# Ball screw linear stage, 100 mm stroke

**Who it is for**
- Schools, labs and small workshops that buy from our catalogue. They build test rigs and small machines, and lose days aligning loose screws, guides and motors.

**Performance**
- Stroke 100 mm. A later version of up to 600 mm should share most parts.
- Payload 25 kg, level and centred.
- Thrust 470 N at 40 mm/s, acting at the table's face; short peaks of 850 N.
- 100 mm/s without thrust.
- Full steps of 0.03 mm or finer; position within 0.1 mm over the stroke.
- One million strokes at rated thrust.

**Size and mass, with motor**
- At most 310 mm long, 90 mm wide, 75 mm high and 2 kg.
- Table at least 60 x 50 mm.

**Must fit**
- NEMA 23 stepper with 8 mm shaft; the NEMA 17 hole pattern should be there too.
- Buyer's 24 V, 5 A supply and two-phase driver, 2.8 A a phase.
- Fixtures: M5 screws in two rows 30 mm apart, adjustable across the table.
- Host bed: M5 screws from below in two rows 20 mm apart, adjustable lengthways.

**Use**
- Indoors, dry; the stage may warm by 20 K.
- The host machine guards moving parts and cuts the supply at a stop.
- Greasing and motor changes on the host, with hand tools.

**Business**
- 1,500 a year.
- Works cost at most 100 euros, motor included, for a catalogue price near 220.
- We have a general machine shop and assembly benches. Regular suppliers cover castings, mouldings, sheet metal, extrusions, forgings, gears, heat treatment, coatings and drive components.

# The design

**What the screw has to do**

I start with the lead. A stepper makes 200 full steps a turn, so a 10 mm lead gives 0.05 mm steps, which is too coarse. A 2 mm lead needs 3,000 rpm for 100 mm/s, which is a lot to ask of a stepper on 24 V. A 12 mm screw with a 4 mm lead gives 0.02 mm steps and 1,500 rpm. At 90% efficiency, 470 N needs 470 x 0.004 / (2π x 0.9) = 0.33 N m, and 850 N needs 0.6 N m. I choose a motor with 1.2 N m holding torque. If the carriage jams, that motor can push with 1,700 N for a moment, so the mountings of the screw and its nut are sized for 1,700 N.

The cost aim settles the screw's grade: rolled, class C7, not ground.

**A guide that can grow to 600 mm**

Round shafts held only at their ends, with bushings, are the cheap option. Two 12 mm shafts over 200 mm sag about 0.1 mm under 250 N. At a 700 mm span the same shafts sag 43 times as much, over 4 mm. Profile rails with recirculating blocks are stiff, but they need machined seats and cost more than this price leaves room for. I take two 6 mm hardened rods, supported along their whole length in the sides of an aluminium base. Four grooved track rollers run on them, two a side.

The base is a 40 x 20 mm extrusion, 200 mm long. It slides over the rods with play, and its lips are then rolled tight. The rods stand 1.5 mm proud at each side. Slots below take the host's screws, and core holes take the end plates' M5 screws. A longer stage needs only a longer base, rods and screw. Aluminium also keeps the mass down: base, plates and carriage weigh about 0.4 kg, and the same shapes in steel would add 0.8 kg and break the 2 kg limit.

The rollers sit 58 mm apart across the stage and about 30 mm apart along it. Thrust at the table's face acts 15 mm above the screw, so it tips the carriage with 470 x 0.015 = 7 N m. Over 30 mm that is about 118 N up or down on each roller, and the payload adds 61 N. A 100 mm long table could spread the rollers to 70 mm and cut the 118 N to 50 N. It would also lengthen the stage from 273 to 313 mm, past the limit. The table is drawn 60 mm long for now, but the peak thrust needs a longer wheelbase, so it must grow to 85 mm.

**Screw height and the nut**

The motor is 56.4 mm square, so the screw must lie between 28.2 and 46.8 mm above the bed. I put it at 37 mm. A carriage 30 mm high then clears the base by 2 mm.

A flanged nut's flange is too wide to sink into a carriage 30 mm high. It would stand outside and add its thickness to the stage's length. So I use a plain cylindrical nut, 24 x 40 mm, inside the carriage. It enters from the motor side and rests on a shoulder. An M26 x 1.5 lock ring clamps it by its ends: 8 N m gives roughly 8 / (0.15 x 0.026) = 2 kN, more than a stall. The carriage's slots cut the shoulder down to about 50 mm², so clamp and stall together press it at 3,700 / 50 = 74 MPa. 6063-T6 bears that as pressure, but I have still to work out the bending of the 2.2 mm webs behind it.

The carriage is a 60 x 30 mm extrusion sawn 70 mm long, with its slots running across the stage. The top pair takes fixtures and the bottom pair takes the roller nuts. Each roller hangs on an M5 screw and a turned spacer. The far pair's spacers are 0.75 mm eccentric and take up the play.

**Which end takes the thrust**

The motor cannot: its rotor rests on a wave washer and would shift at every reversal. A bearing block beside the coupling would work, but it adds length, another bearing and another alignment. I fix the screw at the front, in a double-row angular contact bearing, 6 x 17 x 9 mm. The front plate's 1.2 mm lip and a screwed retainer clamp its outer ring. An M4 end screw clamps its inner ring: 2 N m gives about 2.5 kN.

The thrust acts 27 mm above the plate's screws. At a stall that is 46 N m on the plate, and at its weakest row, through the counterbores and rod holes, about 175 MPa. That is below the 275 MPa yield of 6061-T6. Rated thrust makes 48 MPa there at every stroke, so a fatigue sum with the notches must confirm the 8 mm. With the retainer's clamp of 2.7 kN added, the lip sees 4,400 / (π x 17 x 1.2) = 69 MPa in shear.

The motor's own bearings steady the other end, sideways only. A rigid clamp coupling joins the shafts. It is clamped with 0.4 mm feeler gauges under the motor's flange, and the motor's screws then draw the flange home. The rotor is left floating on its washer, with 0.4 mm one way and 0.5 mm the other. Twenty kelvin stretches the base about 0.05 mm more than the screw, well inside that.

**Lining it up without shims**

Pins turned on the rod ends locate the motor plate: one in a 4 mm hole, the other in a level slot. The motor is therefore set from the guide itself. The nut's seat is 0.5 mm larger than the nut, which settles on the screw before the ring is tightened. The front plate has 0.25 mm of float at its screws and goes tight last, with the carriage at the front.

**How the pieces are made**

At 1,500 a year, two extrusion dies save milling every slot. They ask for corner radii of at least 0.4 mm. The plates and retainer are milled from flat bar, with each one's locating features cut in one set-up. Spacers, ring and coupling are turned. The rods are cut from ground shafting and the slot nuts from flat bar. The two end caps, 3,000 a year, share one ABS mould. Motor, screw set, bearing, rollers and fasteners are bought.

**Assembly and service**

Rods go into the base first and the lips are rolled. The carriage gets its rollers, nut and screw, rolls onto the rods, and its eccentrics are set from the side and locked from below. The front plate with its bearing follows, then coupling, motor plate and motor. The lock ring, the front plate and the caps finish the job.

Pulling off the far cap opens a core hole that leads a grease needle to the nut. The motor comes off with one coupling screw and four M4 screws. Its leads leave underneath and run to a keyed plug. Nothing electrical rides on the carriage.

**Check against the brief**

- Stroke: met, 100 mm, with 4.6 mm to the hard stop in front and 5 mm behind. The 600 mm version shares all but base, rods and screw.
- Size: met, 273 x 78 x 65.2 mm of 310 x 90 x 75. Table: met, 70 x 60 mm for 60 x 50. Mass: met by estimate, 1.65 kg of 2.
- Steps: met, 0.02 mm for 0.03. Position within 0.1 mm: to be tested; the front plate's bending under thrust adds to the screw's own error.
- Rated thrust at 40 mm/s, 600 rpm: the torque need is 0.33 N m; to be tested. At the table's face it uses all of the 7 N m I allow the rollers in pitch.
- Peak of 850 N: missed at the table's face, where it makes 12.8 N m. It must act near the screw's height until the carriage is redrawn 85 mm long with its rollers 55 mm apart. That puts 12.8 / (2 x 0.055) = 116 N on each, in a stage 298 mm long, but takes a new die.
- 100 mm/s without thrust: to be tested on 24 V.
- Payload: to be tested. I allow 4 N m in roll and in yaw, so 25 kg may sit only 16 mm to the side of centre, and rated thrust may act only 8 mm to the side.
- One million strokes is 25 million turns. With a thrust factor of 1.41 the bearing lasts (3,100 / 663)³, about 100 million, and the screw more. Rollers and rods are to be tested.
- NEMA 23 and driver: met, with 47.14 mm hole pitch, 8 mm shaft and 2.8 A a phase. Supply: rated thrust takes 470 x 0.04 / 0.9 = 21 W of its 120 W; the motor's losses are to be measured. NEMA 17: the holes are there, but that motor needs another coupling, and its lower screws go in before the plate meets the base.
- Fixture rows: missed within about 15 mm either side of the middle, where the nut fills the slots; met beyond that, by slots 30 mm apart. Slots clear of the nut would raise the table and tip the carriage more, so I ask the buyer: can fixtures do without the middle 30 mm? Bed rows: met, 20 mm apart and 6.2 mm wide for M5.
- Warming by 20 K: met for the rotor, 0.05 mm against 0.4 mm of float. The carriage also outgrows the clamped nut by 0.01 mm; how much clamp is left needs a sum. Greasing and motor changes in place: met, but resetting the eccentrics means lifting the stage off the bed.
- Cost: not costed; before release, quotes and shop times must be set against the 100 euros. The rolled screw, the inlaid rods and the missing rear bearing serve it.

There is no brake, so an upright load sinks when the supply is cut. The catalogue and a label on the stage must therefore limit it to level use. There are no end switches either; the controller must keep the range.

I have yet to put the longer carriage and the level-use label into the model below, and I won't release the stage without them.

design.py (build123d, millimetres) builds the pieces and their assembly, and ends with product, the parts list, where each made piece names the folder of its shop programs. Its other words: bodies: what moves as one, the first standing still; joins: how the copies of a body hold; joints: a tree, each at 0 in the pose drawn; couples: gears, screws, belts and cables; cables: drawn only; order: each copy with the way it comes from, and how far; show: about six seconds of the product at work; set: formed after fitting; carries: the load of its use; yearly: how many are made in a year; spec: the ratings, loads, sizes and flows of such a product; drives: what moves each axis; tools: tool points with their payload; unit: two parts of one bought reducer or screw. Part 1 of 2:

FILE: design.py
"""Open ball screw stage SG SFU1204: a NEMA 23 stepper drives a roller carriage along a slotted base."""

import math

from build123d import *


# The stage. x runs across it, y toward the motor; the base begins at y = 0.
STROKE = 100  # the unit; 600 gives the type SFU1204-600MM, in which only base, rods and screw are longer
AXIS_Z = 37  # height of the screw
CARRIAGE_Y = 95  # middle of the carriage
OVERRUN = 10  # from the front plate to the start of the stroke
LEAD_IN = 0.5  # chamfer on bores and shaft ends
EDGE = 0.3  # break on small edges
PLAY = 0.04  # on the diameter of a slip fit
PITCH = {3: 0.5, 4: 0.7, 5: 0.8, 6: 1}  # metric coarse threads

# Base: 20 x 40 profile with 20 series slots
BASE_W, BASE_H, BASE_R = 40, 20, 1
BASE_L = STROKE + 100
BASE_CELL = 20  # between its slots, and between its core holes
BASE_CORE = 4.2  # core hole for M5
BASE_THREAD_L = 16
SLOT_OPEN = 6.2
BASE_SLOT = dict(lip=1.6, wide=11, side=2, deep=6)  # takes slot 6 hammer nuts of the 20 series
BASE_VOID = [(2.7, 8.2), (2.7, 5.8), (6, 2.5)]  # a quarter of the middle chamber
PROFILE_R = 0.4  # least radius of an extrusion die

# Guide rods
ROD_D, ROD_X, ROD_Z = 6, 18.5, 11  # the lips of the base's side grooves are rolled tight on them
GROOVE_PLAY, BEAD_R, BEAD_Z = 0.3, 0.75, 4.6  # the groove as extruded, with a bead on each lip that is rolled in
ROD_L = BASE_L - 0.4  # the plates bear on the base, not on the rods
DOWEL_HOLE, DOWEL_SLOT = 4, 4.6  # a reamed hole on the fixed rollers' rod and a level slot on the other locate the motor plate
ROD_PIN, ROD_PIN_L = DOWEL_HOLE - 0.03, 3  # a dowel turned on each end
ROD_HOLE, ROD_HOLE_L = 4.5, 3.5  # in the front plate, whose screws stay in reach: the play lets the screw line it up

# End plates
PLATE_T, PLATE_R = 8, 3
FRONT_W, FRONT_TOP = 45, 50
REAR_W, REAR_TOP, REAR_FOOT_R = 55, 65, 1
FOOT_GAP = 0.5  # the base lies on the bed and the plates stay clear of it
FRONT_H, REAR_H = FRONT_TOP - FOOT_GAP, REAR_TOP - FOOT_GAP
PLATE_SCREW, PLATE_SCREW_L = 5, 16
PLATE_HOLE, PLATE_CBORE, PLATE_CBORE_L = 5.5, 10, 5.3
SHAFT_HOLE = 23  # also clears the pilot of a NEMA 17 motor
NEMA17_PITCH, NEMA17_HOLE, NEMA17_CBORE, NEMA17_CBORE_L = 31, 3.4, 6.5, 4
PILOT_SEAT, PILOT_SEAT_L = 38.2, 2  # for the NEMA 23 pilot
MOTOR_SCREW, MOTOR_SCREW_L = 4, 12

# Fixed end: a double-row angular contact bearing 30/6-2Z in an H7 seat of the front plate takes the thrust both ways.
# Lip and retainer clamp its outer ring; the end screw clamps its inner ring on the ball screw's shoulder.
BEARING_BORE, BEARING_D, BEARING_W = 6, 17, 9
BEARING_RING, BEARING_RIM = 8.4, 2
SHIELD_GAP, SHIELD_SINK, SHIELD_SEAM, RING_RIM = 0.1, 0.3, 0.4, 0.8
LIP_D, LIP_T = 14.5, 1.2  # the bearing lies this far behind the plate's face
BEARING_SEAT_L = PLATE_T - LIP_T
SHOULDER_Y = BEARING_W - BEARING_SEAT_L  # the bearing's inner face
END_SCREW, END_SCREW_L, END_THREAD_L = 4, 12, 14  # tightened to 2 N m
RETAINER_W, RETAINER_H, RETAINER_T, RETAINER_R = 30, 22, 5, 4  # it is also the carriage's front stop
RETAINER_GAP = 0.4  # off the plate, so that it bears on the outer ring of the narrowest bearing too
RETAINER_SEAT, RETAINER_SEAT_L = BEARING_D + 0.1, SHOULDER_Y - RETAINER_GAP
RETAINER_SCREW, RETAINER_SCREW_L, RETAINER_THREAD_L = 3, 8, 5.5  # tightened to 0.4 N m
RETAINER_HOLE, RETAINER_CBORE, RETAINER_CBORE_L = 3.4, 6, 2

# Carriage: 30 x 60 profile that lies across the base
CARRIAGE_W, CARRIAGE_L, CARRIAGE_H, CARRIAGE_R = 70, 60, 30, 1
CARRIAGE_CELL = 30
CARRIAGE_SLOT = dict(lip=2.5, wide=16.5, side=2.7, deep=9)  # takes slot 6 nuts of the 30 series
CARRIAGE_VOID = [(4.6, 12.8), (4.6, 8.9), (9, 4.5)]  # a quarter of the middle chamber
CARRIAGE_CORE = 5
SCREW_HOLE = 17.5
NUT_SEAT, NUT_SEAT_L = 24.5, 52  # bored from the motor side, it breaks into the slots; the nut has room to settle on the screw's axis
RING_THREAD, RING_PITCH, RING_THREAD_L = 26, 1.5, 10  # in the seat's mouth
KEY_PIN, KEY_PIN_L = CARRIAGE_CORE, 12  # a spring pin, flush with the floor of a peg seat; it clocks the nut without pressing on it
KEY_PIN_WALL, KEY_PIN_SLOT = 1, 0.6
PEG_SEAT, PEG_SEAT_L = 6.5, 13
CATCH_D, CATCH_AT, CATCH_W = 7.5, 9.5, 2  # groove for the caps' barbs

# Carriage caps; they pull off to grease the ball nut and to slide nuts into the slots
CAP_T, CAP_BEVEL, CAP_DRAFT = 4, 0.8, 1
CAP_INSET = 0.3  # keeps them below the table's face
CAP_L, CAP_H = CARRIAGE_L - 2 * CAP_INSET, CARRIAGE_H - 2 * CAP_INSET
CAP_WALL, CAP_ROOT_R, PEG_ROOT_R = 2.5, 0.7, 0.5
CAP_RIM = 1.5  # it passes under the slot nuts, whose corners swing out of the carriage's ends as they are tightened
PEG_D, PEG_W, PEG_SLIT, PEG_L, PEG_TIP, PEG_FOOT = 6.3, 3.2, 3.4, 11.5, 6, 7.6  # split pegs
BARB_D, BARB_LAND = 7.2, 0.3  # its 45 degree back draws the cap home, and lets it go

# Track rollers SG15 and what they hang on
ROLLER_BORE, ROLLER_D, ROLLER_W, ROLLER_ROOT = 5, 17, 8, 15
ROLLER_GROOVE_R, ROLLER_GROOVE_W, ROLLER_GROOVE_ARC = 3.05, 5.6, 40  # a round arc, slightly wider than the rod, that touches it at the root
ROLLER_HUB_D, ROLLER_HUB_W, ROLLER_RIM_D = 8.2, 5.75, 13.6
ROLLER_X = ROD_X + (ROD_D + ROLLER_ROOT) / 2
AXLE, AXLE_L = 5, 22
SPACER_D, SPACER_FLANGE, SPACER_FLANGE_T, SPACER_BORE = 8, 14, 3, 5.1
SPACER_L = AXIS_Z - CARRIAGE_H / 2 - ROD_Z - ROLLER_HUB_W / 2
SPIGOT_SEAT, SPIGOT_L = 9, 2.2
SPIGOT_D = SPIGOT_SEAT - PLAY
ECCENTRIC, ECCENTRIC_FLANGE_T = 0.75, 2.5  # far side
SPANNER = 7  # across the hexagon on its stem; a spanner has 4.5 between roller and flange, and 5.5 beside the base
SLOT_NUT_L, SLOT_NUT_W, SLOT_NUT_T, SLOT_NUT_BEVEL = 11, 13, 5, 2  # it has no rib, so it can follow the eccentric

# Rigid clamp coupling
COUPLING_D, COUPLING_L, COUPLING_BORE, COUPLING_GAP, COUPLING_BEVEL = 20, 25, 8, 2, 0.8
COUPLING_Y = BASE_L - COUPLING_GAP - COUPLING_L  # its face toward the carriage
COUPLING_TURN = 6
SLIT = 0.8
CLAMP_SCREW, CLAMP_SCREW_L, CLAMP_X, CLAMP_PITCH = 3, 8, 6.8, 13
CLAMP_HOLE, CLAMP_CBORE, CLAMP_SEAT = 3.2, 6, 2.5

# Rolled ball screw 1204, right hand
SCREW_D, LEAD, BALL_D, BALL_CIRCLE, GROOVE_R = 12, 4, 2.381, 12.2, 1.2
DRIVE_END_L = 12
JOURNAL_L = BEARING_W - EDGE  # it ends short of the end screw's head
NECK_D, NECK_L = 9, 0.8  # the shoulder, which touches the inner ring only
THREAD_L = COUPLING_Y - SHOULDER_Y - NECK_L

# Ball nut of the cylindrical type, with keyway and oil hole; its z points to the front plate
NUT_D, NUT_L, NUT_BORE = 24, 40, 12.8
NUT_Y = CARRIAGE_Y + CARRIAGE_L / 2 - NUT_SEAT_L + NUT_L / 2
NUT_PORT_Z = NUT_Y - CARRIAGE_Y + CARRIAGE_CELL / 2  # where the carriage's front core hole meets it
KEYWAY_W, KEYWAY_L, KEYWAY_DEEP = KEY_PIN + 0.1, 11, 2.5  # open to the front
OIL_HOLE = 3  # a grease gun's needle reaches it through the core hole under the far cap
WIPER_D, WIPER_T, WIPER_BORE, WIPER_SINK = 17, 2.5, 12.1, 0.3
DEFLECTOR_D, DEFLECTOR_Z, DEFLECTOR_TURN, DEFLECTOR_TOP = 9, -12, 60, 11.5
CIRCUITS, CIRCUIT_BALLS = 3, 16
CIRCUIT_STEP = LEAD * (2 + 1 / CIRCUITS)
RETURN_ANGLE, RETURN_LIFT, RETURN_R = 35, 1.4, 1.28  # the balls' way over the crest
NUT_PHASE = DEFLECTOR_Z + LEAD / 2 - LEAD * DEFLECTOR_TURN / 360  # where its groove passes +x

# Lock ring: it clamps the nut by its ends against the seat's shoulder, with 2 kN at 8 N m
RING_BORE, RING_L, RING_BEVEL = 14, 10, 0.8
NOSE_D, NOSE_L = 23, 4  # it bears on the nut and keeps the thread clear of the tap's run-out
RING_SLOTS, RING_SLOT_W, RING_SLOT_L, RING_PIN_CIRCLE = 4, 3, 3, 21  # for a pin spanner that straddles the screw

# Stepper motor NEMA 23; z = 0 is the flange's face and the shaft points to +z
MOTOR_S, MOTOR_R, MOTOR_L, MOTOR_FLANGE_T, FRONT_BELL_L, REAR_BELL_L = 56.4, 4, 56, 5, 13, 11
STACK_L = MOTOR_L - FRONT_BELL_L - REAR_BELL_L
NEMA23_PITCH, NEMA23_HOLE, PILOT_D, PILOT_L = 47.14, 5.1, 38.1, 1.6
SCALLOP_AT, SCALLOP_R, SCALLOP_EDGE_R = 18.5, 7, 1.5
NOTCH_D, NOTCH_L, NOTCH_PITCH = 4.5, 3, 33
SHAFT_D, SHAFT_L, SHAFT_FLAT, SHAFT_FLAT_L, SHAFT_HUB = 8, 21, 0.5, 15, 11
YOKE_BORE, POLES, POLE_W, SHOE_T, SHOE_GAP, AIR_GAP = 49, 8, 5, 2, 2.5, 0.1
ROTOR_D, ROTOR_TEETH, TOOTH, MAGNET_D, MAGNET_T = 34, 50, 1, 30, 3
COIL_FROM, COIL_TO, COIL_T = 19.4, 23.4, 3.5
MOTOR_BEARING_D, MOTOR_BEARING_W, MOTOR_BEARING_RING, BEARING_BOSS = 22, 7, 12.5, 27  # 608
FRONT_WALL, REAR_WALL, BELL_HOLE = 1, 2, 14
WAVE_D, WAVE_BORE, WAVE_T, WAVE_H = 21.6, 17.8, 0.3, 1.2  # behind the rear bearing, at its height in the motor as sold
ROTOR_PUSH = 0.4  # the coupling holds the rotor this far in on the wave washer: it floats both ways, and no thrust reaches its bearings
MOTOR_BEARING_Z = (-FRONT_WALL - MOTOR_BEARING_W, REAR_WALL + WAVE_H - MOTOR_L)  # as sold
MOTOR_Y = BASE_L + PLATE_T
TIE, TIE_L, TIE_X, TIE_Y, TIE_HOLE, TIE_CBORE = 3, 45, 49, 29, 3.2, 5.7
BOARD_T, WIRE_D, WIRE_STEP, WIRE_Z, WIRE_BEND = 1, 1.5, 1.8, -52, 5  # the leads leave downward
GROMMET_W, GROMMET_H, GROMMET_LIP = 9, 4, 1.5
PLUG_W, PLUG_L, PLUG_H, PLUG_PITCH, PLUG_WAY, PLUG_WAY_L = 16, 13, 7, 3.96, 2.6, 5  # JST VH
PLUG_LATCH = (5, 10, 1.5)
PLUG_Y = BASE_L + 36

# Socket screws: head diameter, head height, key
CAP_HEAD = {3: (5.5, 3, 2.5), 4: (7, 4, 3), 5: (8.5, 5, 4)}
BUTTON_HEAD = {3: (5.7, 1.65, 2), 4: (7.6, 2.2, 2.5), 5: (9.5, 2.75, 3)}

UP = (Align.CENTER, Align.CENTER, Align.MIN)
DOWN = (Align.CENTER, Align.CENTER, Align.MAX)

# Hole patterns of the plates, about the screw's axis
PLATE_HOLES = [(side * BASE_CELL / 2, BASE_H / 2 - AXIS_Z) for side in (-1, 1)]
ROD_HOLES = [(side * ROD_X, ROD_Z - AXIS_Z) for side in (-1, 1)]
NEMA23_HOLES = [(i * NEMA23_PITCH / 2, j * NEMA23_PITCH / 2) for i, j in ((-1, -1), (1, -1), (1, 1), (-1, 1))]
NEMA17_HOLES = [(i * NEMA17_PITCH / 2, j * NEMA17_PITCH / 2) for i, j in ((-1, -1), (1, -1), (1, 1), (-1, 1))]
RETAINER_HOLES = [(i * (RETAINER_W / 2 - RETAINER_R), j * (RETAINER_H / 2 - RETAINER_R)) for i, j in ((-1, -1), (1, -1), (1, 1), (-1, 1))]
TIE_HOLES = [(i * TIE_X / 2, j * TIE_Y / 2) for i in (-1, 1) for j in (-1, 1)]
SPIGOT_HOLES = [(i * ROLLER_X, j * CARRIAGE_CELL / 2) for i in (1, -1) for j in (-1, 1)]
CORE_Y = (-CARRIAGE_CELL / 2, CARRIAGE_CELL / 2)
GROMMET_PLACE = Location((0, -MOTOR_S / 2, WIRE_Z), (0, 0, 90))
CLAMP_Z = ((COUPLING_L - CLAMP_PITCH) / 2, (COUPLING_L + CLAMP_PITCH) / 2)


def on_face(z, points, flip=False):
    """Places for holes in a face at height z, which looks up, or down if flipped."""
    return [Location((x, y, z), (180 * flip, 0, 0)) for x, y in points]


def lead_in(d, size=LEAD_IN):
    """Chamfers the mouth of a hole at each of the current places."""
    Cone(d / 2, d / 2 + size, size, align=DOWN, mode=Mode.SUBTRACT)


def t_slot(lip, wide, side, deep):
    """A profile's slot: its mouth lies on the origin and it reaches down."""
    floor = wide / 2 - (deep - lip - side)
    half = [(SLOT_OPEN / 2, 1), (SLOT_OPEN / 2, -lip), (wide / 2, -lip), (wide / 2, -lip - side), (floor, -deep)]
    with BuildSketch() as slot:
        Polygon(*[(-x, y) for x, y in half], *half[::-1], align=None)
    return slot.sketch


def chamber(quarter):
    """A profile's middle chamber, mirrored from one quarter."""
    half = quarter + [(x, -y) for x, y in quarter[::-1]]
    with BuildSketch() as room:
        Polygon(*[(-x, y) for x, y in half], *half[::-1], align=None)
    return room.sketch


def base_section(rolled=True):
    """With its lips closed on the rods, or open as it leaves the die."""
    play, rod_z = 0 if rolled else GROOVE_PLAY, ROD_Z - BASE_H / 2
    with BuildSketch() as section:
        Rectangle(BASE_W, BASE_H)
        with Locations(*[Rot(0, 0, a) * Pos(side * BASE_CELL / 2, BASE_H / 2) for a in (0, 180) for side in (-1, 1)]):
            add(t_slot(**BASE_SLOT), mode=Mode.SUBTRACT)
        add(chamber(BASE_VOID), mode=Mode.SUBTRACT)
        fillet([v for v in section.vertices() if abs(v.X) < BASE_W / 2 - BASE_R], PROFILE_R)
        fillet([v for v in section.vertices() if abs(v.X) > BASE_W / 2 - BASE_R], BASE_R)
        with Locations((0, rod_z)), GridLocations(2 * ROD_X, 0, 2, 1):
            Circle((ROD_D + play) / 2, mode=Mode.SUBTRACT)
        if not rolled:
            with Locations((0, rod_z)), GridLocations(BASE_W, 2 * BEAD_Z, 2, 2):
                Circle(BEAD_R)
        fillet([v for v in section.vertices() if math.isclose(abs(v.X), BASE_W / 2) and abs(v.Y - rod_z) < ROD_D], PROFILE_R)
        with GridLocations(BASE_CELL, 0, 2, 1):
            Circle(BASE_CORE / 2, mode=Mode.SUBTRACT)
    return section.sketch


def make_base(rolled=True):
    with BuildPart() as base:
        extrude(base_section(rolled), BASE_L, dir=(0, 0, 1))
        cores = [(x, 0) for x, _ in PLATE_HOLES]
        with Locations(*on_face(BASE_L, cores), *on_face(0, cores, flip=True)):
            Hole(PLATE_SCREW / 2, BASE_THREAD_L)
            lead_in(PLATE_SCREW, EDGE)
    return base.part


def make_guide_rod():
    with BuildPart() as rod:
        Cylinder(ROD_PIN / 2, ROD_L + 2 * ROD_PIN_L)
        chamfer(rod.edges().filter_by(GeomType.CIRCLE), EDGE)
        Cylinder(ROD_D / 2, ROD_L)
        chamfer(rod.edges().filter_by(GeomType.CIRCLE).group_by(SortBy.RADIUS)[-1], EDGE)
    return rod.part


def front_plate_outline():
    with BuildSketch() as outline:
        with Locations((0, FRONT_TOP - FRONT_H / 2 - AXIS_Z)):
            RectangleRounded(FRONT_W, FRONT_H, PLATE_R)
    return outline.sketch


def make_front_plate():
    """z = 0 lies against the base."""
    with BuildPart() as plate:
        extrude(front_plate_outline(), PLATE_T)
        chamfer(plate.edges().filter_by(Plane.XY), EDGE)
        with Locations(*on_face(PLATE_T, PLATE_HOLES)):
            CounterBoreHole(PLATE_HOLE / 2, PLATE_CBORE / 2, PLATE_CBORE_L)
        with Locations(*on_face(0, [(0, 0)], flip=True)):
            CounterBoreHole(LIP_D / 2, BEARING_D / 2, BEARING_SEAT_L)
            lead_in(BEARING_D)
        with Locations(*on_face(PLATE_T, [(0, 0)])):
            lead_in(LIP_D, EDGE)
        with Locations(*on_face(0, RETAINER_HOLES, flip=True)):
            Hole(RETAINER_SCREW / 2, RETAINER_THREAD_L)
            Hole((RETAINER_SCREW - PITCH[RETAINER_SCREW]) / 2, RETAINER_THREAD_L + 2 * PITCH[RETAINER_SCREW])
            lead_in(RETAINER_SCREW, EDGE)
        with Locations(*on_face(0, ROD_HOLES, flip=True)):
            Hole(ROD_HOLE / 2, ROD_HOLE_L)
            lead_in(ROD_HOLE, EDGE)
    return plate.part


def make_bearing_retainer():
    """z = 0 faces the front plate."""
    with BuildPart() as retainer:
        with BuildSketch():
            RectangleRounded(RETAINER_W, RETAINER_H, RETAINER_R)
        extrude(amount=RETAINER_T)
        chamfer(retainer.edges().filter_by(Plane.XY), EDGE)
        with Locations(*on_face(0, [(0, 0)], flip=True)):
            CounterBoreHole(LIP_D / 2, RETAINER_SEAT / 2, RETAINER_SEAT_L)
            lead_in(RETAINER_SEAT, EDGE)
        with Locations(*on_face(RETAINER_T, RETAINER_HOLES)):
            CounterBoreHole(RETAINER_HOLE / 2, RETAINER_CBORE / 2, RETAINER_CBORE_L)
    return retainer.part


def motor_plate_outline():
    with BuildSketch() as outline:
        with Locations((0, REAR_TOP - REAR_H / 2 - AXIS_Z)):
            Rectangle(REAR_W, REAR_H)
        fillet(outline.vertices().group_by(Axis.Y)[-1], PLATE_R)
        fillet(outline.vertices().group_by(Axis.Y)[0], REAR_FOOT_R)
    return outline.sketch


def make_motor_plate():
    """z = 0 is the NEMA 23 face; the NEMA 17 holes stay empty."""
    with BuildPart() as plate:
        extrude(motor_plate_outline(), PLATE_T)
        chamfer(plate.edges().filter_by(Plane.XY), EDGE)
        with Locations(*on_face(0, [(0, 0)], flip=True)):
            CounterBoreHole(SHAFT_HOLE / 2, PILOT_SEAT / 2, PILOT_SEAT_L)
            lead_in(PILOT_SEAT, EDGE)
        with Locations(*on_face(0, PLATE_HOLES, flip=True)):
            CounterBoreHole(PLATE_HOLE / 2, PLATE_CBORE / 2, PLATE_CBORE_L)
        with Locations(*on_face(0, NEMA23_HOLES, flip=True)):
            Hole(MOTOR_SCREW / 2)
            lead_in(MOTOR_SCREW, EDGE)
        with Locations(*on_face(PLATE_T, NEMA17_HOLES)):
            CounterBoreHole(NEMA17_HOLE / 2, NEMA17_CBORE / 2, NEMA17_CBORE_L)
        with BuildSketch():
            with Locations(ROD_HOLES[0]):
                SlotOverall(DOWEL_SLOT, DOWEL_HOLE)
            with Locations(ROD_HOLES[1]):
                Circle(DOWEL_HOLE / 2)
        extrude(amount=PLATE_T, mode=Mode.SUBTRACT)
        chamfer(plate.edges(Select.LAST).group_by(Axis.Z)[-1], EDGE)
    return plate.part


def carriage_section():
    with BuildSketch() as section:
        Rectangle(CARRIAGE_L, CARRIAGE_H)
        faces = [Rot(0, 0, a) * Pos(y, CARRIAGE_H / 2) for a in (0, 180) for y in CORE_Y]
        sides = [Rot(0, 0, a) * Pos(0, CARRIAGE_L / 2) for a in (90, 270)]
        with Locations(*faces, *sides):
            add(t_slot(**CARRIAGE_SLOT), mode=Mode.SUBTRACT)
        add(chamber(CARRIAGE_VOID), mode=Mode.SUBTRACT)
        corners = [v for v in section.vertices() if abs(v.X) + abs(v.Y) > (CARRIAGE_L + CARRIAGE_H) / 2 - CARRIAGE_R]
        others = [v for v in section.vertices() if v not in corners]
        fillet(others, PROFILE_R)
        fillet(corners, CARRIAGE_R)
        with GridLocations(CARRIAGE_CELL, 0, 2, 1):
            Circle(CARRIAGE_CORE / 2, mode=Mode.SUBTRACT)
    return section.sketch


def make_carriage():
    """The origin lies on the screw's axis, in the middle of the profile."""
    with BuildPart() as carriage:
        extrude(Plane.YZ.offset(-CARRIAGE_W / 2) * carriage_section(), CARRIAGE_W, dir=(1, 0, 0))
        with Locations(Location((0, CARRIAGE_L / 2, 0), (-90, 0, 0))):
            CounterBoreHole(SCREW_HOLE / 2, NUT_SEAT / 2, NUT_SEAT_L)
            Hole(RING_THREAD / 2, RING_THREAD_L)
            lead_in(RING_THREAD, EDGE)
        with Locations(*[Location((side * CARRIAGE_W / 2, y, 0), (0, 90 * side, 0)) for side in (-1, 1) for y in CORE_Y]):
            Hole(PEG_SEAT / 2, PEG_SEAT_L)
            lead_in(PEG_SEAT, EDGE)
            with Locations((0, 0, -CATCH_AT)):
                Cylinder(CATCH_D / 2, CATCH_W, align=DOWN, mode=Mode.SUBTRACT)
        with Locations(*on_face(-CARRIAGE_H / 2, SPIGOT_HOLES, flip=True)):
            Hole(SPIGOT_SEAT / 2, CARRIAGE_SLOT["lip"] + 1)
            lead_in(SPIGOT_SEAT, EDGE)
    return carriage.part


def make_lock_ring():
    """z = 0 bears on the nut."""
    with BuildPart() as part:
        with Locations((0, 0, NOSE_L)):
            Cylinder(RING_THREAD / 2, RING_L - NOSE_L, align=UP)
        chamfer(part.edges().filter_by(GeomType.CIRCLE), RING_BEVEL)
        Cylinder(NOSE_D / 2, NOSE_L, align=UP)
        chamfer(part.edges().group_by(Axis.Z)[0], EDGE)
        Hole(RING_BORE / 2)
        with Locations(*on_face(RING_L, [(0, 0)]), *on_face(0, [(0, 0)], flip=True)):
            lead_in(RING_BORE, EDGE)
        with BuildSketch(Plane.XY.offset(RING_L)):
            with PolarLocations(RING_THREAD / 2, RING_SLOTS, 180 / RING_SLOTS):
                SlotCenterToCenter(RING_THREAD - RING_PIN_CIRCLE, RING_SLOT_W)
        extrude(amount=-RING_SLOT_L, mode=Mode.SUBTRACT)
    return part.part


def split_peg():
    """Two barbed arms that hang from z = 0, on feet that reach up to the cap's wall."""
    ramp = CATCH_AT - (PEG_SEAT - PEG_D) / 2
    crest = ramp + (BARB_D - PEG_D) / 2
    with BuildPart() as peg:
        with BuildSketch(Plane.XZ) as half:
            Polygon((0, -PEG_L), (PEG_TIP / 2, -PEG_L), (BARB_D / 2, -crest - BARB_LAND), (BARB_D / 2, -crest), (PEG_D / 2, -ramp), (PEG_D / 2, 0),
                    (PEG_FOOT / 2, 0), (PEG_FOOT / 2, CAP_T - CAP_WALL), (0, CAP_T - CAP_WALL), align=None)
            fillet([v for v in half.vertices() if math.isclose(v.X, PEG_D / 2)], PEG_ROOT_R)
        revolve(axis=Axis.Z)
        Box(2 * PEG_FOOT, PEG_W, 2 * PEG_L, mode=Mode.INTERSECT)
        Box(PEG_SLIT, PEG_FOOT, 2 * PEG_L, mode=Mode.SUBTRACT)
    return peg.part


def make_carriage_cap():
    """z = 0 lies against the carriage; the pegs point down."""
    floor = CAP_T - CAP_WALL
    with BuildPart() as cap:
        with BuildSketch():
            RectangleRounded(CAP_L, CAP_H, CARRIAGE_R)
        extrude(amount=CAP_T, taper=CAP_DRAFT)
        chamfer(cap.edges().group_by(Axis.Z)[-1], CAP_BEVEL)
        with BuildSketch():
            RectangleRounded(CAP_L - 2 * CAP_RIM, CAP_H - 2 * CAP_RIM, CARRIAGE_R)
        extrude(amount=floor, taper=CAP_DRAFT, mode=Mode.SUBTRACT)
        with Locations(*[(y, 0, 0) for y in CORE_Y]):
            add(split_peg())
        fillet(cap.edges().filter_by_position(Axis.Z, floor - EDGE, floor + EDGE), CAP_ROOT_R)
    return cap.part


def spacer(offset, flange):
    """z = 0 lies against the carriage. The spigot stands offset from the axle, along y."""
    with BuildPart() as part:
        Cylinder(SPACER_FLANGE / 2, flange, align=DOWN)
        chamfer(part.edges().filter_by(GeomType.CIRCLE).sort_by(Axis.Z)[0], EDGE)
        Cylinder(SPACER_D / 2, SPACER_L, align=DOWN)
        with Locations((0, offset)):
            Cylinder(SPIGOT_D / 2, SPIGOT_L, align=UP)
        ends = part.edges().group_by(Axis.Z)
        chamfer(ends[0] + ends[-1], EDGE)
        with Locations(*on_face(-SPACER_L, [(0, 0)], flip=True)):
            Hole(SPACER_BORE / 2)
            lead_in(SPACER_BORE, EDGE)
    return part.part


def make_fixed_spacer():
    return spacer(0, SPACER_FLANGE_T)


def make_eccentric_spacer():
    """A spanner on the stem's hexagon turns it and moves the roller against the rod."""
    with BuildPart() as part:
        add(spacer(ECCENTRIC, ECCENTRIC_FLANGE_T))
        with BuildSketch(Plane.XY.offset(-ECCENTRIC_FLANGE_T)):
            Circle(SPACER_FLANGE / 2)
            RegularPolygon(SPANNER / 2, 6, major_radius=False, mode=Mode.SUBTRACT)
        extrude(amount=-SPACER_L, mode=Mode.SUBTRACT)
    return part.part


def make_coupling():
    """The slit lies toward +x; the half slit lets each end close on its own shaft."""
    with BuildPart() as coupling:
        Cylinder(COUPLING_D / 2, COUPLING_L, align=UP)
        chamfer(coupling.edges().filter_by(GeomType.CIRCLE), COUPLING_BEVEL)
        Hole(COUPLING_BORE / 2)
        with Locations(*on_face(COUPLING_L, [(0, 0)]), *on_face(0, [(0, 0)], flip=True)):
            lead_in(COUPLING_BORE, EDGE)
        with Locations(*[Location((CLAMP_X, -COUPLING_D / 2, z), (90, 0, 0)) for z in CLAMP_Z]):
            CounterBoreHole(CLAMP_HOLE / 2, CLAMP_CBORE / 2, COUPLING_D / 2 - CLAMP_SEAT, COUPLING_D / 2)
            Hole(CLAMP_SCREW / 2)
        Box(COUPLING_D, SLIT, COUPLING_L, align=(Align.MIN, Align.CENTER, Align.MIN), mode=Mode.SUBTRACT)
        with Locations((0, 0, COUPLING_L / 2)):
            Box(COUPLING_D, COUPLING_D, SLIT, align=(Align.CENTER, Align.MAX, Align.CENTER), mode=Mode.SUBTRACT)
    return coupling.part


def groove_turn():
    """One turn of the ball groove, from +x at z = 0."""
    with BuildPart() as turn:
        with BuildLine() as track:
            Helix(LEAD, LEAD, BALL_CIRCLE / 2)
        with BuildSketch(Plane.XZ):
            with Locations((BALL_CIRCLE / 2, 0)):
                Circle(GROOVE_R)
        sweep(path=track.line, is_frenet=True)
    return turn.part


def make_ball_screw():
    """z = 0 is the shoulder at the coupling; the ends are machined to order."""
    turn = groove_turn()
    with BuildPart() as screw:
        Cylinder(SCREW_D / 2, THREAD_L, rotation=(0, 0, 90), align=UP)
        with Locations(*[(0, 0, k * LEAD) for k in range(-1, math.ceil(THREAD_L / LEAD) + 1)]):
            add(turn, mode=Mode.SUBTRACT)
        Cylinder(COUPLING_BORE / 2, DRIVE_END_L, align=DOWN)
        with Locations((0, 0, THREAD_L)):
            Cylinder(NECK_D / 2, NECK_L, align=UP)
            Cylinder(BEARING_BORE / 2, NECK_L + JOURNAL_L, align=UP)
        ends = screw.edges().filter_by(GeomType.CIRCLE).sort_by(Axis.Z)
        chamfer([ends[0], ends[-1]], EDGE)
        with Locations((0, 0, THREAD_L + NECK_L + JOURNAL_L)):
            Hole(END_SCREW / 2, END_THREAD_L)
            lead_in(END_SCREW, EDGE)
    return screw.part


def ball_track(angle):
    """A ball's centre, so many degrees from its deflector, which lies toward +x and lifts it back by one lead."""
    over = math.pi / 2 * max(-1, min(1, angle / RETURN_ANGLE))
    r = BALL_CIRCLE / 2 + RETURN_LIFT * math.cos(over)
    return Vector(r, 0, LEAD * (angle / 360 - math.sin(over) / 2)).rotate(Axis.Z, angle)


CIRCUIT_PLACES = [Location((0, 0, DEFLECTOR_Z + k * CIRCUIT_STEP), (0, 0, DEFLECTOR_TURN + k * 360 / CIRCUITS)) for k in range(CIRCUITS)]


def make_ball_nut():
    turn = groove_turn()
    turns = NUT_L // LEAD // 2 + 1
    with BuildPart() as nut:
        Cylinder(NUT_D / 2, NUT_L)
        chamfer(nut.edges().filter_by(GeomType.CIRCLE), LEAD_IN)
        Cylinder(NUT_BORE / 2, NUT_L, rotation=(0, 0, 90), mode=Mode.SUBTRACT)
        with Locations(*[(0, 0, NUT_PHASE % LEAD + k * LEAD) for k in range(-turns, turns)]):
            add(turn, mode=Mode.SUBTRACT)
        with Locations(*on_face(NUT_L / 2, [(0, 0)]), *on_face(-NUT_L / 2, [(0, 0)], flip=True)):
            Cylinder(WIPER_D / 2, WIPER_T + WIPER_SINK, align=DOWN, mode=Mode.SUBTRACT)
        with Locations(*[place * Rot(0, 90, 0) for place in CIRCUIT_PLACES]):
            Cylinder(DEFLECTOR_D / 2, NUT_D, align=UP, mode=Mode.SUBTRACT)
        with BuildSketch(Plane.YZ.offset(NUT_D / 2)):
            with Locations((0, NUT_L / 2)):
                SlotOverall(2 * KEYWAY_L, KEYWAY_W, rotation=90)
        extrude(amount=-KEYWAY_DEEP, mode=Mode.SUBTRACT)
        with Locations(Location((0, 0, NUT_PORT_Z), (0, -90, 0))):
            Cylinder(OIL_HOLE / 2, NUT_D, align=UP, mode=Mode.SUBTRACT)
    return nut.part


def make_deflector():
    """A plug in the nut's wall, with the S-shaped return channel."""
    with BuildPart() as deflector:
        with BuildSketch(Plane.YZ):
            Circle(DEFLECTOR_D / 2)
        extrude(amount=NUT_D)
        Cylinder(DEFLECTOR_TOP, NUT_L, rotation=(0, 0, 180), mode=Mode.INTERSECT)
        Cylinder(NUT_BORE / 2, NUT_L, rotation=(0, 0, 180), mode=Mode.SUBTRACT)
        with BuildLine() as channel:
            way = Spline(*[ball_track(a) for a in (-80, -62, -45, -22.5, 0, 22.5, 45, 62, 80)])
        with BuildSketch(Plane(way @ 0, z_dir=way % 0)):
            Circle(RETURN_R)
        sweep(path=channel.line, mode=Mode.SUBTRACT)
    return deflector.part


def make_ball_circuit():
    """The balls of one turn, which go round through their deflector."""
    with BuildPart() as balls:
        with Locations(*[ball_track(360 * k / CIRCUIT_BALLS - 180) for k in range(CIRCUIT_BALLS)]):
            Sphere(BALL_D / 2)
    return balls.part


def ring(outside, bore, width):
    with BuildPart() as part:
        Cylinder(outside / 2, width, align=UP)
        Hole(bore / 2)
    return part.part


def make_wiper():
    return ring(WIPER_D, WIPER_BORE, WIPER_T)


def outer_ring(outside, inner_ring, width, rim):
    """A ball bearing's outer ring with its two shields."""
    with BuildPart() as part:
        add(ring(outside, inner_ring + SHIELD_GAP, width))
        with Locations(*on_face(width, [(0, 0)]), *on_face(0, [(0, 0)], flip=True)):
            Cylinder(outside / 2 - rim, 2 * SHIELD_SINK, align=DOWN, mode=Mode.SUBTRACT)
        with Locations((0, 0, SHIELD_SINK)):
            add(ring(outside - 2 * (rim + SHIELD_SEAM), inner_ring + SHIELD_GAP, width - 2 * SHIELD_SINK))
    return part.part


def make_front_bearing_outer():
    return outer_ring(BEARING_D, BEARING_RING, BEARING_W, BEARING_RIM)


def make_front_bearing_inner():
    return ring(BEARING_RING, BEARING_BORE, BEARING_W)


def make_roller():
    """The grooved outer ring with its shields; z = 0 is the middle of the groove."""
    r, z, shield = ROLLER_D / 2, ROLLER_W / 2, ROLLER_HUB_W / 2 - SHIELD_SINK
    bore, arc = (ROLLER_HUB_D + SHIELD_GAP) / 2, math.radians(ROLLER_GROOVE_ARC)
    flank = (ROLLER_ROOT / 2 + ROLLER_GROOVE_R * (1 - math.cos(arc)), ROLLER_GROOVE_R * math.sin(arc))
    upper = [flank, (r, ROLLER_GROOVE_W / 2), (r, z - EDGE), (r - EDGE, z), (ROLLER_RIM_D / 2, z), (ROLLER_RIM_D / 2, shield), (bore, shield)]
    lower = [(x, -y) for x, y in upper[::-1]]
    with BuildPart() as roller:
        with BuildSketch(Plane.XZ):
            with BuildLine():
                Polyline(*upper, *lower)
                ThreePointArc(lower[-1], (ROLLER_ROOT / 2, 0), flank)
            make_face()
        revolve(axis=Axis.Z)
    return roller.part


def make_roller_hub():
    return ring(ROLLER_HUB_D, ROLLER_BORE, ROLLER_HUB_W)


def make_slot_nut():
    """z = 0 bears on the slot's lips."""
    with BuildPart() as nut:
        Box(SLOT_NUT_L, SLOT_NUT_W, SLOT_NUT_T, align=UP)
        chamfer(nut.edges().filter_by(Axis.X).group_by(Axis.Z)[-1], SLOT_NUT_BEVEL)
        with Locations((0, 0, SLOT_NUT_T)):
            Hole(AXLE / 2)
    return nut.part


def motor_block(top, length):
    """A length of the motor's body, scalloped for the mounting screws."""
    with BuildPart() as block:
        with BuildSketch(Plane.XY.offset(top)) as outline:
            Rectangle(MOTOR_S, MOTOR_S)
            with GridLocations(2 * SCALLOP_AT + MOTOR_S, 2 * SCALLOP_AT + MOTOR_S, 2, 2):
                RectangleRounded(MOTOR_S, MOTOR_S, SCALLOP_R, mode=Mode.SUBTRACT)
            fillet([v for v in outline.vertices() if max(abs(v.X), abs(v.Y)) > MOTOR_S / 2 - EDGE], SCALLOP_EDGE_R)
        extrude(amount=-length)
    return block.part


def make_motor_front_bell():
    seat = MOTOR_BEARING_Z[0]
    with BuildPart() as bell:
        with BuildSketch():
            RectangleRounded(MOTOR_S, MOTOR_S, MOTOR_R)
        extrude(amount=-MOTOR_FLANGE_T)
        chamfer(bell.edges().group_by(Axis.Z)[-1], LEAD_IN)
        add(motor_block(-MOTOR_FLANGE_T, FRONT_BELL_L - MOTOR_FLANGE_T))
        Cylinder(PILOT_D / 2, PILOT_L, align=UP)
        chamfer(bell.edges().group_by(Axis.Z)[-1], EDGE)
        with GridLocations(MOTOR_S, NOTCH_PITCH, 2, 2):
            Cylinder(NOTCH_D / 2, NOTCH_L, align=DOWN, mode=Mode.SUBTRACT)
        with Locations(*NEMA23_HOLES):
            Hole(NEMA23_HOLE / 2)
        with Locations((0, 0, -MOTOR_FLANGE_T)):
            Cylinder(YOKE_BORE / 2, FRONT_BELL_L, align=DOWN, mode=Mode.SUBTRACT)
        with Locations(*on_face(seat, [(0, 0)], flip=True)):
            Cylinder(BEARING_BOSS / 2, -seat, align=DOWN)
            CounterBoreHole(BELL_HOLE / 2, MOTOR_BEARING_D / 2, MOTOR_BEARING_W)
        with Locations(*on_face(-MOTOR_FLANGE_T, TIE_HOLES)):
            Cylinder(TIE / 2, FRONT_BELL_L, align=DOWN, mode=Mode.SUBTRACT)
    return bell.part


def make_motor_stator():
    bore = ROTOR_D / 2 + AIR_GAP
    with BuildPart() as stator:
        add(motor_block(-FRONT_BELL_L, STACK_L))
        with BuildSketch(Plane.XY.offset(-FRONT_BELL_L)):
            Circle(YOKE_BORE / 2)
            Circle(bore + SHOE_T, mode=Mode.SUBTRACT)
            with PolarLocations(YOKE_BORE / 2, POLES):
                Rectangle(YOKE_BORE / 2, POLE_W, mode=Mode.SUBTRACT)
            with PolarLocations(bore, POLES, 180 / POLES):
                Rectangle(3 * SHOE_T, SHOE_GAP)
            Circle(bore)
            with Locations(*TIE_HOLES):
                Circle(TIE_HOLE / 2)
        extrude(amount=-STACK_L, mode=Mode.SUBTRACT)
    return stator.part


def make_motor_coil():
    """Wound round the pole that lies toward +x."""
    with BuildPart() as coil:
        with BuildSketch(Plane.YZ.offset(COIL_FROM)):
            with Locations((0, -FRONT_BELL_L - STACK_L / 2)):
                RectangleRounded(POLE_W + 2 * COIL_T, STACK_L + 2 * COIL_T, COIL_T)
                Rectangle(POLE_W, STACK_L, mode=Mode.SUBTRACT)
        extrude(amount=COIL_TO - COIL_FROM)
    return coil.part


def make_motor_rear_bell():
    floor = REAR_WALL - MOTOR_L
    with BuildPart() as bell:
        add(motor_block(REAR_BELL_L - MOTOR_L, REAR_BELL_L))
        chamfer(bell.edges().group_by(Axis.Z)[0], LEAD_IN)
        with Locations((0, 0, floor)):
            Cylinder(YOKE_BORE / 2, REAR_BELL_L, align=UP, mode=Mode.SUBTRACT)
            add(ring(BEARING_BOSS, MOTOR_BEARING_D, MOTOR_BEARING_W))
        with Locations(*on_face(-MOTOR_L, TIE_HOLES, flip=True)):
            CounterBoreHole(TIE_HOLE / 2, TIE_CBORE / 2, CAP_HEAD[TIE][1])
        with Locations(GROMMET_PLACE):
            Box(MOTOR_S - YOKE_BORE + GROMMET_H, GROMMET_W, GROMMET_H, mode=Mode.SUBTRACT)
    return bell.part


def make_motor_rotor():
    """The shaft, with two toothed cups half a tooth apart and the magnet between them."""
    front, rear = MOTOR_BEARING_Z
    middle = -FRONT_BELL_L - STACK_L / 2
    with BuildPart() as rotor:
        with Locations((0, 0, rear)):
            Cylinder(SHAFT_D / 2, SHAFT_L - rear, align=UP)
        chamfer(rotor.edges().group_by(Axis.Z)[-1], LEAD_IN)
        with Locations((SHAFT_D / 2 - SHAFT_FLAT, 0, SHAFT_L)):
            Box(SHAFT_D, SHAFT_D, SHAFT_FLAT_L, align=(Align.MIN, Align.CENTER, Align.MAX), mode=Mode.SUBTRACT)
        with Locations((0, 0, front)):
            Cylinder(SHAFT_HUB / 2, front - rear - MOTOR_BEARING_W, align=DOWN)
        with Locations((0, 0, middle)):
            Cylinder(MAGNET_D / 2, MAGNET_T)
        for side in (-1, 1):
            with BuildSketch(Plane.XY.offset(middle + side * MAGNET_T / 2)):
                Circle(ROTOR_D / 2)
                with PolarLocations(ROTOR_D / 2, ROTOR_TEETH, side * 90 / ROTOR_TEETH):
                    Rectangle(2 * TOOTH, TOOTH, mode=Mode.SUBTRACT)
            extrude(amount=side * (STACK_L - MAGNET_T) / 2)
    return rotor.part


def make_motor_bearing_outer():
    return outer_ring(MOTOR_BEARING_D, MOTOR_BEARING_RING, MOTOR_BEARING_W, RING_RIM)


def make_motor_bearing_inner():
    return ring(MOTOR_BEARING_RING, SHAFT_D, MOTOR_BEARING_W)


def make_motor_wave_washer():
    """Three waves, as far as the rotor presses them down."""
    wave = (WAVE_H - ROTOR_PUSH - WAVE_T) / 2
    rims = [Edge.make_spline([Vector(d / 2, 0, wave + wave * math.cos(math.radians(3 * a))).rotate(Axis.Z, a) for a in range(0, 360, 10)], periodic=True)
            for d in (WAVE_BORE, WAVE_D)]
    with BuildPart() as washer:
        extrude(Face.make_surface_from_curves(*rims), WAVE_T, dir=(0, 0, 1))
    return washer.part


def make_motor_terminal_board():
    return ring(YOKE_BORE, BEARING_BOSS, BOARD_T)


def make_motor_grommet():
    """x = 0 is the bell's outer face."""
    with BuildPart() as grommet:
        Box((MOTOR_S - YOKE_BORE) / 2, GROMMET_W, GROMMET_H, align=(Align.MIN, Align.CENTER, Align.CENTER))
        Box(GROMMET_LIP, GROMMET_W + 2 * GROMMET_LIP, GROMMET_H + 2 * GROMMET_LIP, align=(Align.MAX, Align.CENTER, Align.CENTER))
        with BuildSketch(Plane.YZ):
            with GridLocations(WIRE_STEP, 0, 4, 1):
                Circle(WIRE_D / 2)
        extrude(amount=MOTOR_S, both=True, mode=Mode.SUBTRACT)
    return grommet.part


def make_motor_plug():
    """The leads enter at y = 0; the latch on top keys it."""
    with BuildPart() as plug:
        Box(PLUG_W, PLUG_L, PLUG_H, align=(Align.CENTER, Align.MAX, Align.MIN))
        with Locations((0, -PLUG_L, PLUG_H)):
            Box(*PLUG_LATCH, align=(Align.CENTER, Align.MIN, Align.MIN))
        with BuildSketch(Plane.XZ, Plane.XZ.offset(PLUG_L)):
            with Locations((0, PLUG_H / 2)), GridLocations(PLUG_PITCH, 0, 4, 1):
                Rectangle(PLUG_WAY, PLUG_WAY)
        extrude(amount=PLUG_WAY_L, both=True, mode=Mode.SUBTRACT)
    return plug.part


def key_socket(top, key, deep):
    with BuildPart() as socket:
        with BuildSketch(Plane.XY.offset(top)):
            RegularPolygon(key / 2, 6, major_radius=False, rotation=30)
        extrude(amount=-deep)
    return socket.part


def shank(d, length):
    with BuildPart() as part:
        Cylinder(d / 2, length, align=DOWN)
        chamfer(part.edges().group_by(Axis.Z)[0], min(0.12 * d, 0.6))
    return part.part


def cap_screw(d, length):
    """ISO 4762."""
    head, high, key = CAP_HEAD[d]
    with BuildPart() as screw:
        Cylinder(head / 2, high, align=UP)
        chamfer(screw.edges().group_by(Axis.Z)[-1], 0.1 * d)
        add(shank(d, length))
        add(key_socket(high, key, 0.55 * high), mode=Mode.SUBTRACT)
    return screw.part


def make_plate_screw():
    return cap_screw(PLATE_SCREW, PLATE_SCREW_L)


def make_motor_screw():
    return cap_screw(MOTOR_SCREW, MOTOR_SCREW_L)


def make_motor_tie_screw():
    return cap_screw(TIE, TIE_L)


def button_screw(d, length):
    """ISO 7380."""
    head, high, key = BUTTON_HEAD[d]
    with BuildPart() as screw:
        with BuildSketch(Plane.XZ):
            with BuildLine():
                Polyline((0.2 * head, high), (0, high), (0, 0), (head / 2, 0), (head / 2, 0.15 * high))
                RadiusArc((0.2 * head, high), (head / 2, 0.15 * high), 0.6 * head)
            make_face()
        revolve(axis=Axis.Z)
        add(shank(d, length))
        add(key_socket(high, key, 0.6 * high), mode=Mode.SUBTRACT)
    return screw.part


def make_axle_screw():
    return button_screw(AXLE, AXLE_L)


def make_clamp_screw():
    return button_screw(CLAMP_SCREW, CLAMP_SCREW_L)


def make_end_screw():
    return button_screw(END_SCREW, END_SCREW_L)


def make_retainer_screw():
    return button_screw(RETAINER_SCREW, RETAINER_SCREW_L)


def make_key_pin():
    """ISO 8752."""
    with BuildPart() as pin:
        Cylinder(KEY_PIN / 2, KEY_PIN_L, align=DOWN)
        chamfer(pin.edges().filter_by(GeomType.CIRCLE), KEY_PIN_WALL / 2)
        Hole(KEY_PIN / 2 - KEY_PIN_WALL)
        Box(KEY_PIN, KEY_PIN_SLOT, KEY_PIN_L, align=(Align.MIN, Align.CENTER, Align.MAX), mode=Mode.SUBTRACT)
    return pin.part


def along(y, z=AXIS_Z, x=0):
    """The place of a piece whose z points to the front plate."""
    return Location((x, y, z), (90, 0, 0))

FIXED_XY = [(ROLLER_X, CARRIAGE_Y + y) for y in CORE_Y]
ECCENTRIC_XY = [(-ROLLER_X, CARRIAGE_Y + y + math.copysign(ECCENTRIC, y)) for y in CORE_Y]  # half way through their throw
ROLLER_XY = FIXED_XY + ECCENTRIC_XY
UNDERSIDE_Z = AXIS_Z - CARRIAGE_H / 2

if __name__ == "__main__":
    front_at, motor_at, nut_at = along(0), along(MOTOR_Y), along(NUT_Y)
    carriage_at = Pos(0, CARRIAGE_Y, AXIS_Z)
    coupling_at = along(COUPLING_Y + COUPLING_L) * Rot(0, 0, COUPLING_TURN)
    screw_at = along(COUPLING_Y) * Rot(0, 0, -360 * (COUPLING_Y - NUT_Y + NUT_PHASE) / LEAD)
    bearing_at = along(SHOULDER_Y)
    retainer_at = along(RETAINER_GAP) * Rot(180, 0, 0)
    rotor_at = along(MOTOR_Y + ROTOR_PUSH)
    hub_z = ROD_Z - ROLLER_HUB_W / 2

    rod, plate_screw, cap, fixed, eccentric = make_guide_rod(), make_plate_screw(), make_carriage_cap(), make_fixed_spacer(), make_eccentric_spacer()
    roller, hub, axle, slot_nut, retainer_screw = make_roller(), make_roller_hub(), make_axle_screw(), make_slot_nut(), make_retainer_screw()
    deflector, balls, wiper, clamp_screw = make_deflector(), make_ball_circuit(), make_wiper(), make_clamp_screw()
    coil, tie, motor_screw = make_motor_coil(), make_motor_tie_screw(), make_motor_screw()
    motor_outer, motor_inner = make_motor_bearing_outer(), make_motor_bearing_inner()

    assembly = Compound(children=[
        along(BASE_L, BASE_H / 2) * make_base(),  # Base-1
        *[along(BASE_L / 2, ROD_Z, side * ROD_X) * rod for side in (1, -1)],  # Guide rod
        front_at * make_front_plate(),  # Front plate-1
        motor_at * make_motor_plate(),  # Motor plate-1
        *[front_at * place * plate_screw for place in on_face(PLATE_T - PLATE_CBORE_L, PLATE_HOLES)],  # Plate screw
        *[motor_at * place * plate_screw for place in on_face(PLATE_CBORE_L, PLATE_HOLES, flip=True)],  # Plate screw
        bearing_at * make_front_bearing_outer(),  # Front bearing outer-1
        bearing_at * make_front_bearing_inner(),  # Front bearing inner-1
        bearing_at * Pos(0, 0, BEARING_W) * make_end_screw(),  # End screw-1
        retainer_at * make_bearing_retainer(),  # Bearing retainer-1
        *[retainer_at * place * retainer_screw for place in on_face(RETAINER_T - RETAINER_CBORE_L, RETAINER_HOLES)],  # Retainer screw
        carriage_at * make_carriage(),  # Carriage-1
        *[carriage_at * Rot(0, 0, a) * Plane.YZ.offset(CARRIAGE_W / 2).location * cap for a in (0, 180)],  # Carriage cap
        *[Pos(x, y, UNDERSIDE_Z) * fixed for x, y in FIXED_XY],  # Fixed spacer
        *[Location((x, y, UNDERSIDE_Z), (0, 0, a)) * eccentric for (x, y), a in zip(ECCENTRIC_XY, (0, 180))],  # Eccentric spacer
        *[Pos(x, y, ROD_Z) * roller for x, y in ROLLER_XY],  # Roller
        *[Pos(x, y, hub_z) * hub for x, y in ROLLER_XY],  # Roller hub
        *[place * axle for place in on_face(hub_z, ROLLER_XY, flip=True)],  # Axle screw
        *[Pos(x, y, UNDERSIDE_Z + CARRIAGE_SLOT["lip"]) * slot_nut for x, y in ROLLER_XY],  # Slot nut
        carriage_at * Location((CARRIAGE_W / 2 - PEG_SEAT_L, CORE_Y[0], 0), (0, 90, 0)) * make_key_pin(),  # Key pin-1
        screw_at * make_ball_screw(),  # Ball screw-1
        nut_at * make_ball_nut(),  # Ball nut-1
        *[nut_at * place * deflector for place in CIRCUIT_PLACES],  # Deflector
        *[nut_at * place * balls for place in CIRCUIT_PLACES],  # Ball circuit
        *[nut_at * Pos(0, 0, z) * wiper for z in (WIPER_SINK - NUT_L / 2, NUT_L / 2 - WIPER_SINK - WIPER_T)],  # Wiper
        nut_at * Location((0, 0, -NUT_L / 2), (180, 0, 0)) * make_lock_ring(),  # Lock ring-1
        coupling_at * make_coupling(),  # Coupling-1
        *[coupling_at * Location((CLAMP_X, -CLAMP_SEAT, z), (90, 0, 0)) * clamp_screw for z in CLAMP_Z],  # Clamp screw
        motor_at * make_motor_front_bell(),  # Motor front bell-1
        motor_at * make_motor_stator(),  # Motor stator-1
        motor_at * make_motor_rear_bell(),  # Motor rear bell-1
        rotor_at * Rot(0, 0, COUPLING_TURN) * make_motor_rotor(),  # Motor rotor-1
        *[motor_at * Rot(0, 0, k * 360 / POLES) * coil for k in range(POLES)],  # Motor coil
        *[rotor_at * Pos(0, 0, z) * motor_outer for z in MOTOR_BEARING_Z],  # Motor bearing outer
        *[rotor_at * Pos(0, 0, z) * motor_inner for z in MOTOR_BEARING_Z],  # Motor bearing inner
        motor_at * Pos(0, 0, REAR_WALL - MOTOR_L) * make_motor_wave_washer(),  # Motor wave washer-1
        *[motor_at * place * tie for place in on_face(CAP_HEAD[TIE][1] - MOTOR_L, TIE_HOLES, flip=True)],  # Motor tie screw
        motor_at * Pos(0, 0, WIRE_Z + WIRE_D / 2) * make_motor_terminal_board(),  # Motor terminal board-1
        motor_at * GROMMET_PLACE * make_motor_grommet(),  # Motor grommet-1
        Pos(0, PLUG_Y, 0) * make_motor_plug(),  # Motor plug-1
        *[motor_at * place * motor_screw for place in on_face(-MOTOR_FLANGE_T, NEMA23_HOLES, flip=True)],  # Motor screw
    ])


def copies(piece, count=1, first=1):
    return [f"{piece}-{k}" for k in range(first, first + count)]


def bought(unit, material, finish, grams):
    return {"bought": unit, "material": material, "finish": finish, "grams": grams}


def thread(male, d, pitch, start, end):
    return {"male": male, "d": d, "pitch": pitch, "from": start, "to": end}


def motor_lead(k, colour):
    """From the terminal board down through the grommet, and forward to its way in the plug."""
    x, way = (k - 1.5) * WIRE_STEP, (k - 1.5) * PLUG_PITCH
    y, z = MOTOR_Y - WIRE_Z, AXIS_Z - MOTOR_S / 2 - GROMMET_LIP
    return {"d": WIRE_D, "finish": f"{colour} plastic", "through": [
        ["frame", [x, y, AXIS_Z - COIL_FROM], [0, 0, -1]],
        ["frame", [x, y, z], [0, 0, -1]],
        ["frame", [x, y - WIRE_BEND, z - WIRE_BEND], [0, -1, 0]],
        ["frame", [way, PLUG_Y, PLUG_H / 2], [0, -1, 0]],
        ["frame", [way, PLUG_Y - PLUG_WAY_L, PLUG_H / 2], [0, -1, 0]]]}


MOTOR = "NEMA 23 stepper motor, 56 x 56, D shaft 8, 2.8 A, 1.2 N m, four leads, wave washer at the rear"
SCREW_SET = f"ball screw and nut 12 x 4, C7, cylindrical nut with keyway and oil hole, thread {THREAD_L:g} long, 3.3 kN"
ROLLER = "track roller bearing SG15, 5 x 17 x 8, for a 6 mm rod, 1.3 kN"
BEARING = "double-row angular contact ball bearing 30/6-2Z, 6 x 17 x 9, 3.1 kN"

NUT_PARTS = ["Ball nut-1", *copies("Deflector", CIRCUITS), *copies("Ball circuit", CIRCUITS), *copies("Wiper", 2)]
ROTOR_PARTS = ["Motor rotor-1", *copies("Motor bearing inner", 2)]
CASE_PARTS = ["Motor front bell-1", "Motor stator-1", "Motor rear bell-1", *copies("Motor coil", POLES), *copies("Motor bearing outer", 2),
              "Motor wave washer-1", *copies("Motor tie screw", 4), "Motor terminal board-1", "Motor grommet-1"]
SCREW_END = THREAD_L + NECK_L + JOURNAL_L
SPACERS = copies("Fixed spacer", 2) + copies("Eccentric spacer", 2)
START = OVERRUN + CARRIAGE_L / 2 - CARRIAGE_Y
THRUST, PEAK_THRUST, SPEED, PAYLOAD = 470, 850, 100, 25  # N at 0.33 and 0.6 N m, mm/s without thrust, kg
# A stall gives up to 1700 N for a moment, which bearing, lip, retainer and lock ring bear.
RUN = round(1.8 * STROKE / SPEED, 1)  # seconds for a stroke, with its ramps

product = {
    "name": f"Ball screw linear stage SG SFU1204, {STROKE} mm stroke",
    "yearly": 1500,
    "pieces": {
        "Base": {"folder": "base", "material": "aluminium 6063-T6", "finish": "aluminium", "set": True},
        "Guide rod": {"folder": "guide_rod", "material": "hardened shaft steel", "finish": "ground steel"},
        "Front plate": {"folder": "front_plate", "material": "aluminium 6061-T6", "finish": "#1c1c1e anodised aluminium"},
        "Motor plate": {"folder": "motor_plate", "material": "aluminium 6061-T6", "finish": "#1c1c1e anodised aluminium"},
        "Bearing retainer": {"folder": "bearing_retainer", "material": "aluminium 6061-T6", "finish": "#1c1c1e anodised aluminium"},
        "Carriage": {"folder": "carriage", "material": "aluminium 6063-T6", "finish": "aluminium",
                     "threads": [thread(False, RING_THREAD, RING_PITCH, [0, CARRIAGE_L / 2, 0], [0, CARRIAGE_L / 2 - RING_THREAD_L, 0])]},
        "Carriage cap": {"folder": "carriage_cap", "material": "ABS", "finish": "black plastic"},
        "Fixed spacer": {"folder": "fixed_spacer", "material": "free-cutting steel 11SMnPb30", "finish": "nickel"},
        "Eccentric spacer": {"folder": "eccentric_spacer", "material": "free-cutting steel 11SMnPb30", "finish": "nickel"},
        "Slot nut": {"folder": "slot_nut", "material": "mild steel S235", "finish": "zinc steel"},
        "Lock ring": {"folder": "lock_ring", "material": "free-cutting steel 11SMnPb30", "finish": "nickel",
                      "threads": [thread(True, RING_THREAD, RING_PITCH, [0, 0, NOSE_L], [0, 0, RING_L])]},
        "Coupling": {"folder": "coupling", "material": "aluminium 6061-T6", "finish": "#0a74c0 anodised aluminium"},
        "Plate screw": {"bought": f"ISO4762 M{PLATE_SCREW}x{PLATE_SCREW_L}", "finish": "blackened steel"},
        "Motor screw": {"bought": f"ISO4762 M{MOTOR_SCREW}x{MOTOR_SCREW_L}", "finish": "blackened steel"},
        "Clamp screw": {"bought": f"ISO7380 M{CLAMP_SCREW}x{CLAMP_SCREW_L}", "finish": "nickel"},
        "Axle screw": {"bought": f"ISO7380 M{AXLE}x{AXLE_L}", "finish": "nickel"},
        "End screw": {"bought": f"ISO7380 M{END_SCREW}x{END_SCREW_L}", "finish": "nickel"},
        "Retainer screw": {"bought": f"ISO7380 M{RETAINER_SCREW}x{RETAINER_SCREW_L}", "finish": "blackened steel"},
        "Key pin": bought(f"slotted spring pin ISO 8752 {KEY_PIN} x {KEY_PIN_L}, heavy duty", "spring steel", "oiled spring steel", 1.1),
        "Roller": bought(ROLLER, "bearing steel", "chrome", 7),
        "Roller hub": bought(ROLLER, "bearing steel", "ground steel", 1.5),
        "Front bearing outer": bought(BEARING, "bearing steel", "ground steel", 8),
        "Front bearing inner": bought(BEARING, "bearing steel", "ground steel", 2),
        "Ball screw": {**bought(SCREW_SET, "induction-hardened carbon steel", "chrome", round(0.78 * THREAD_L + 6)),
                       "threads": [thread(False, END_SCREW, PITCH[END_SCREW], [0, 0, SCREW_END], [0, 0, SCREW_END - END_THREAD_L])]},
        "Ball nut": bought(SCREW_SET, "case-hardened steel", "ground steel", 84),
        "Deflector": bought(SCREW_SET, "nylon", "#d8401c plastic", 0.4),
        "Ball circuit": bought(SCREW_SET, "bearing steel", "chrome", 0.9),
        "Wiper": bought(SCREW_SET, "nylon", "black plastic", 0.4),
        "Motor front bell": bought(MOTOR, "die-cast aluminium", "aluminium", 58),
        "Motor stator": bought(MOTOR, "laminated steel", "black paint", 305),
        "Motor rear bell": bought(MOTOR, "die-cast aluminium", "aluminium", 38),
        "Motor rotor": bought(MOTOR, "steel", "ground steel", 205),
        "Motor coil": bought(MOTOR, "copper", "copper", 8),
        "Motor bearing outer": bought(MOTOR, "bearing steel", "ground steel", 8),
        "Motor bearing inner": bought(MOTOR, "bearing steel", "ground steel", 4),
        "Motor wave washer": bought(MOTOR, "spring steel", "blackened steel", 0.3),
        "Motor tie screw": bought(MOTOR, "steel", "blackened steel", 2.8),
        "Motor terminal board": bought(MOTOR, "FR4", "green plastic", 2.5),
        "Motor grommet": bought(MOTOR, "rubber", "black rubber", 0.3),
        "Motor plug": bought("plug connector JST VHR-4N, keyed, four ways at 3.96, 250 V 10 A", "nylon", "white plastic", 1.5),
    },
    "bodies": {
        "frame": ["Base-1"],
        "carriage": ["Carriage-1", *copies("Carriage cap", 2), *SPACERS, *copies("Roller hub", 4), *copies("Axle screw", 4),
                     *copies("Slot nut", 4), "Key pin-1", "Lock ring-1", *NUT_PARTS],
        "screw": ["Ball screw-1", "Front bearing inner-1", "End screw-1", "Coupling-1", *copies("Clamp screw", 2), *ROTOR_PARTS],
        **{f"roller {k}": [f"Roller-{k}"] for k in range(1, 5)},
    },
    "joins": [  # the lock ring and the axle, end, retainer, clamp and motor screws also have medium threadlocker
        *[[name, "Base-1", "crimp"] for name in copies("Guide rod", 2)],
        *[[name, "Carriage-1", "snap"] for name in copies("Carriage cap", 2)],
        ["Key pin-1", "Carriage-1", "press"],
        ["Coupling-1", "Ball screw-1", "clamp"],
        ["Coupling-1", "Motor rotor-1", "clamp"],
    ],
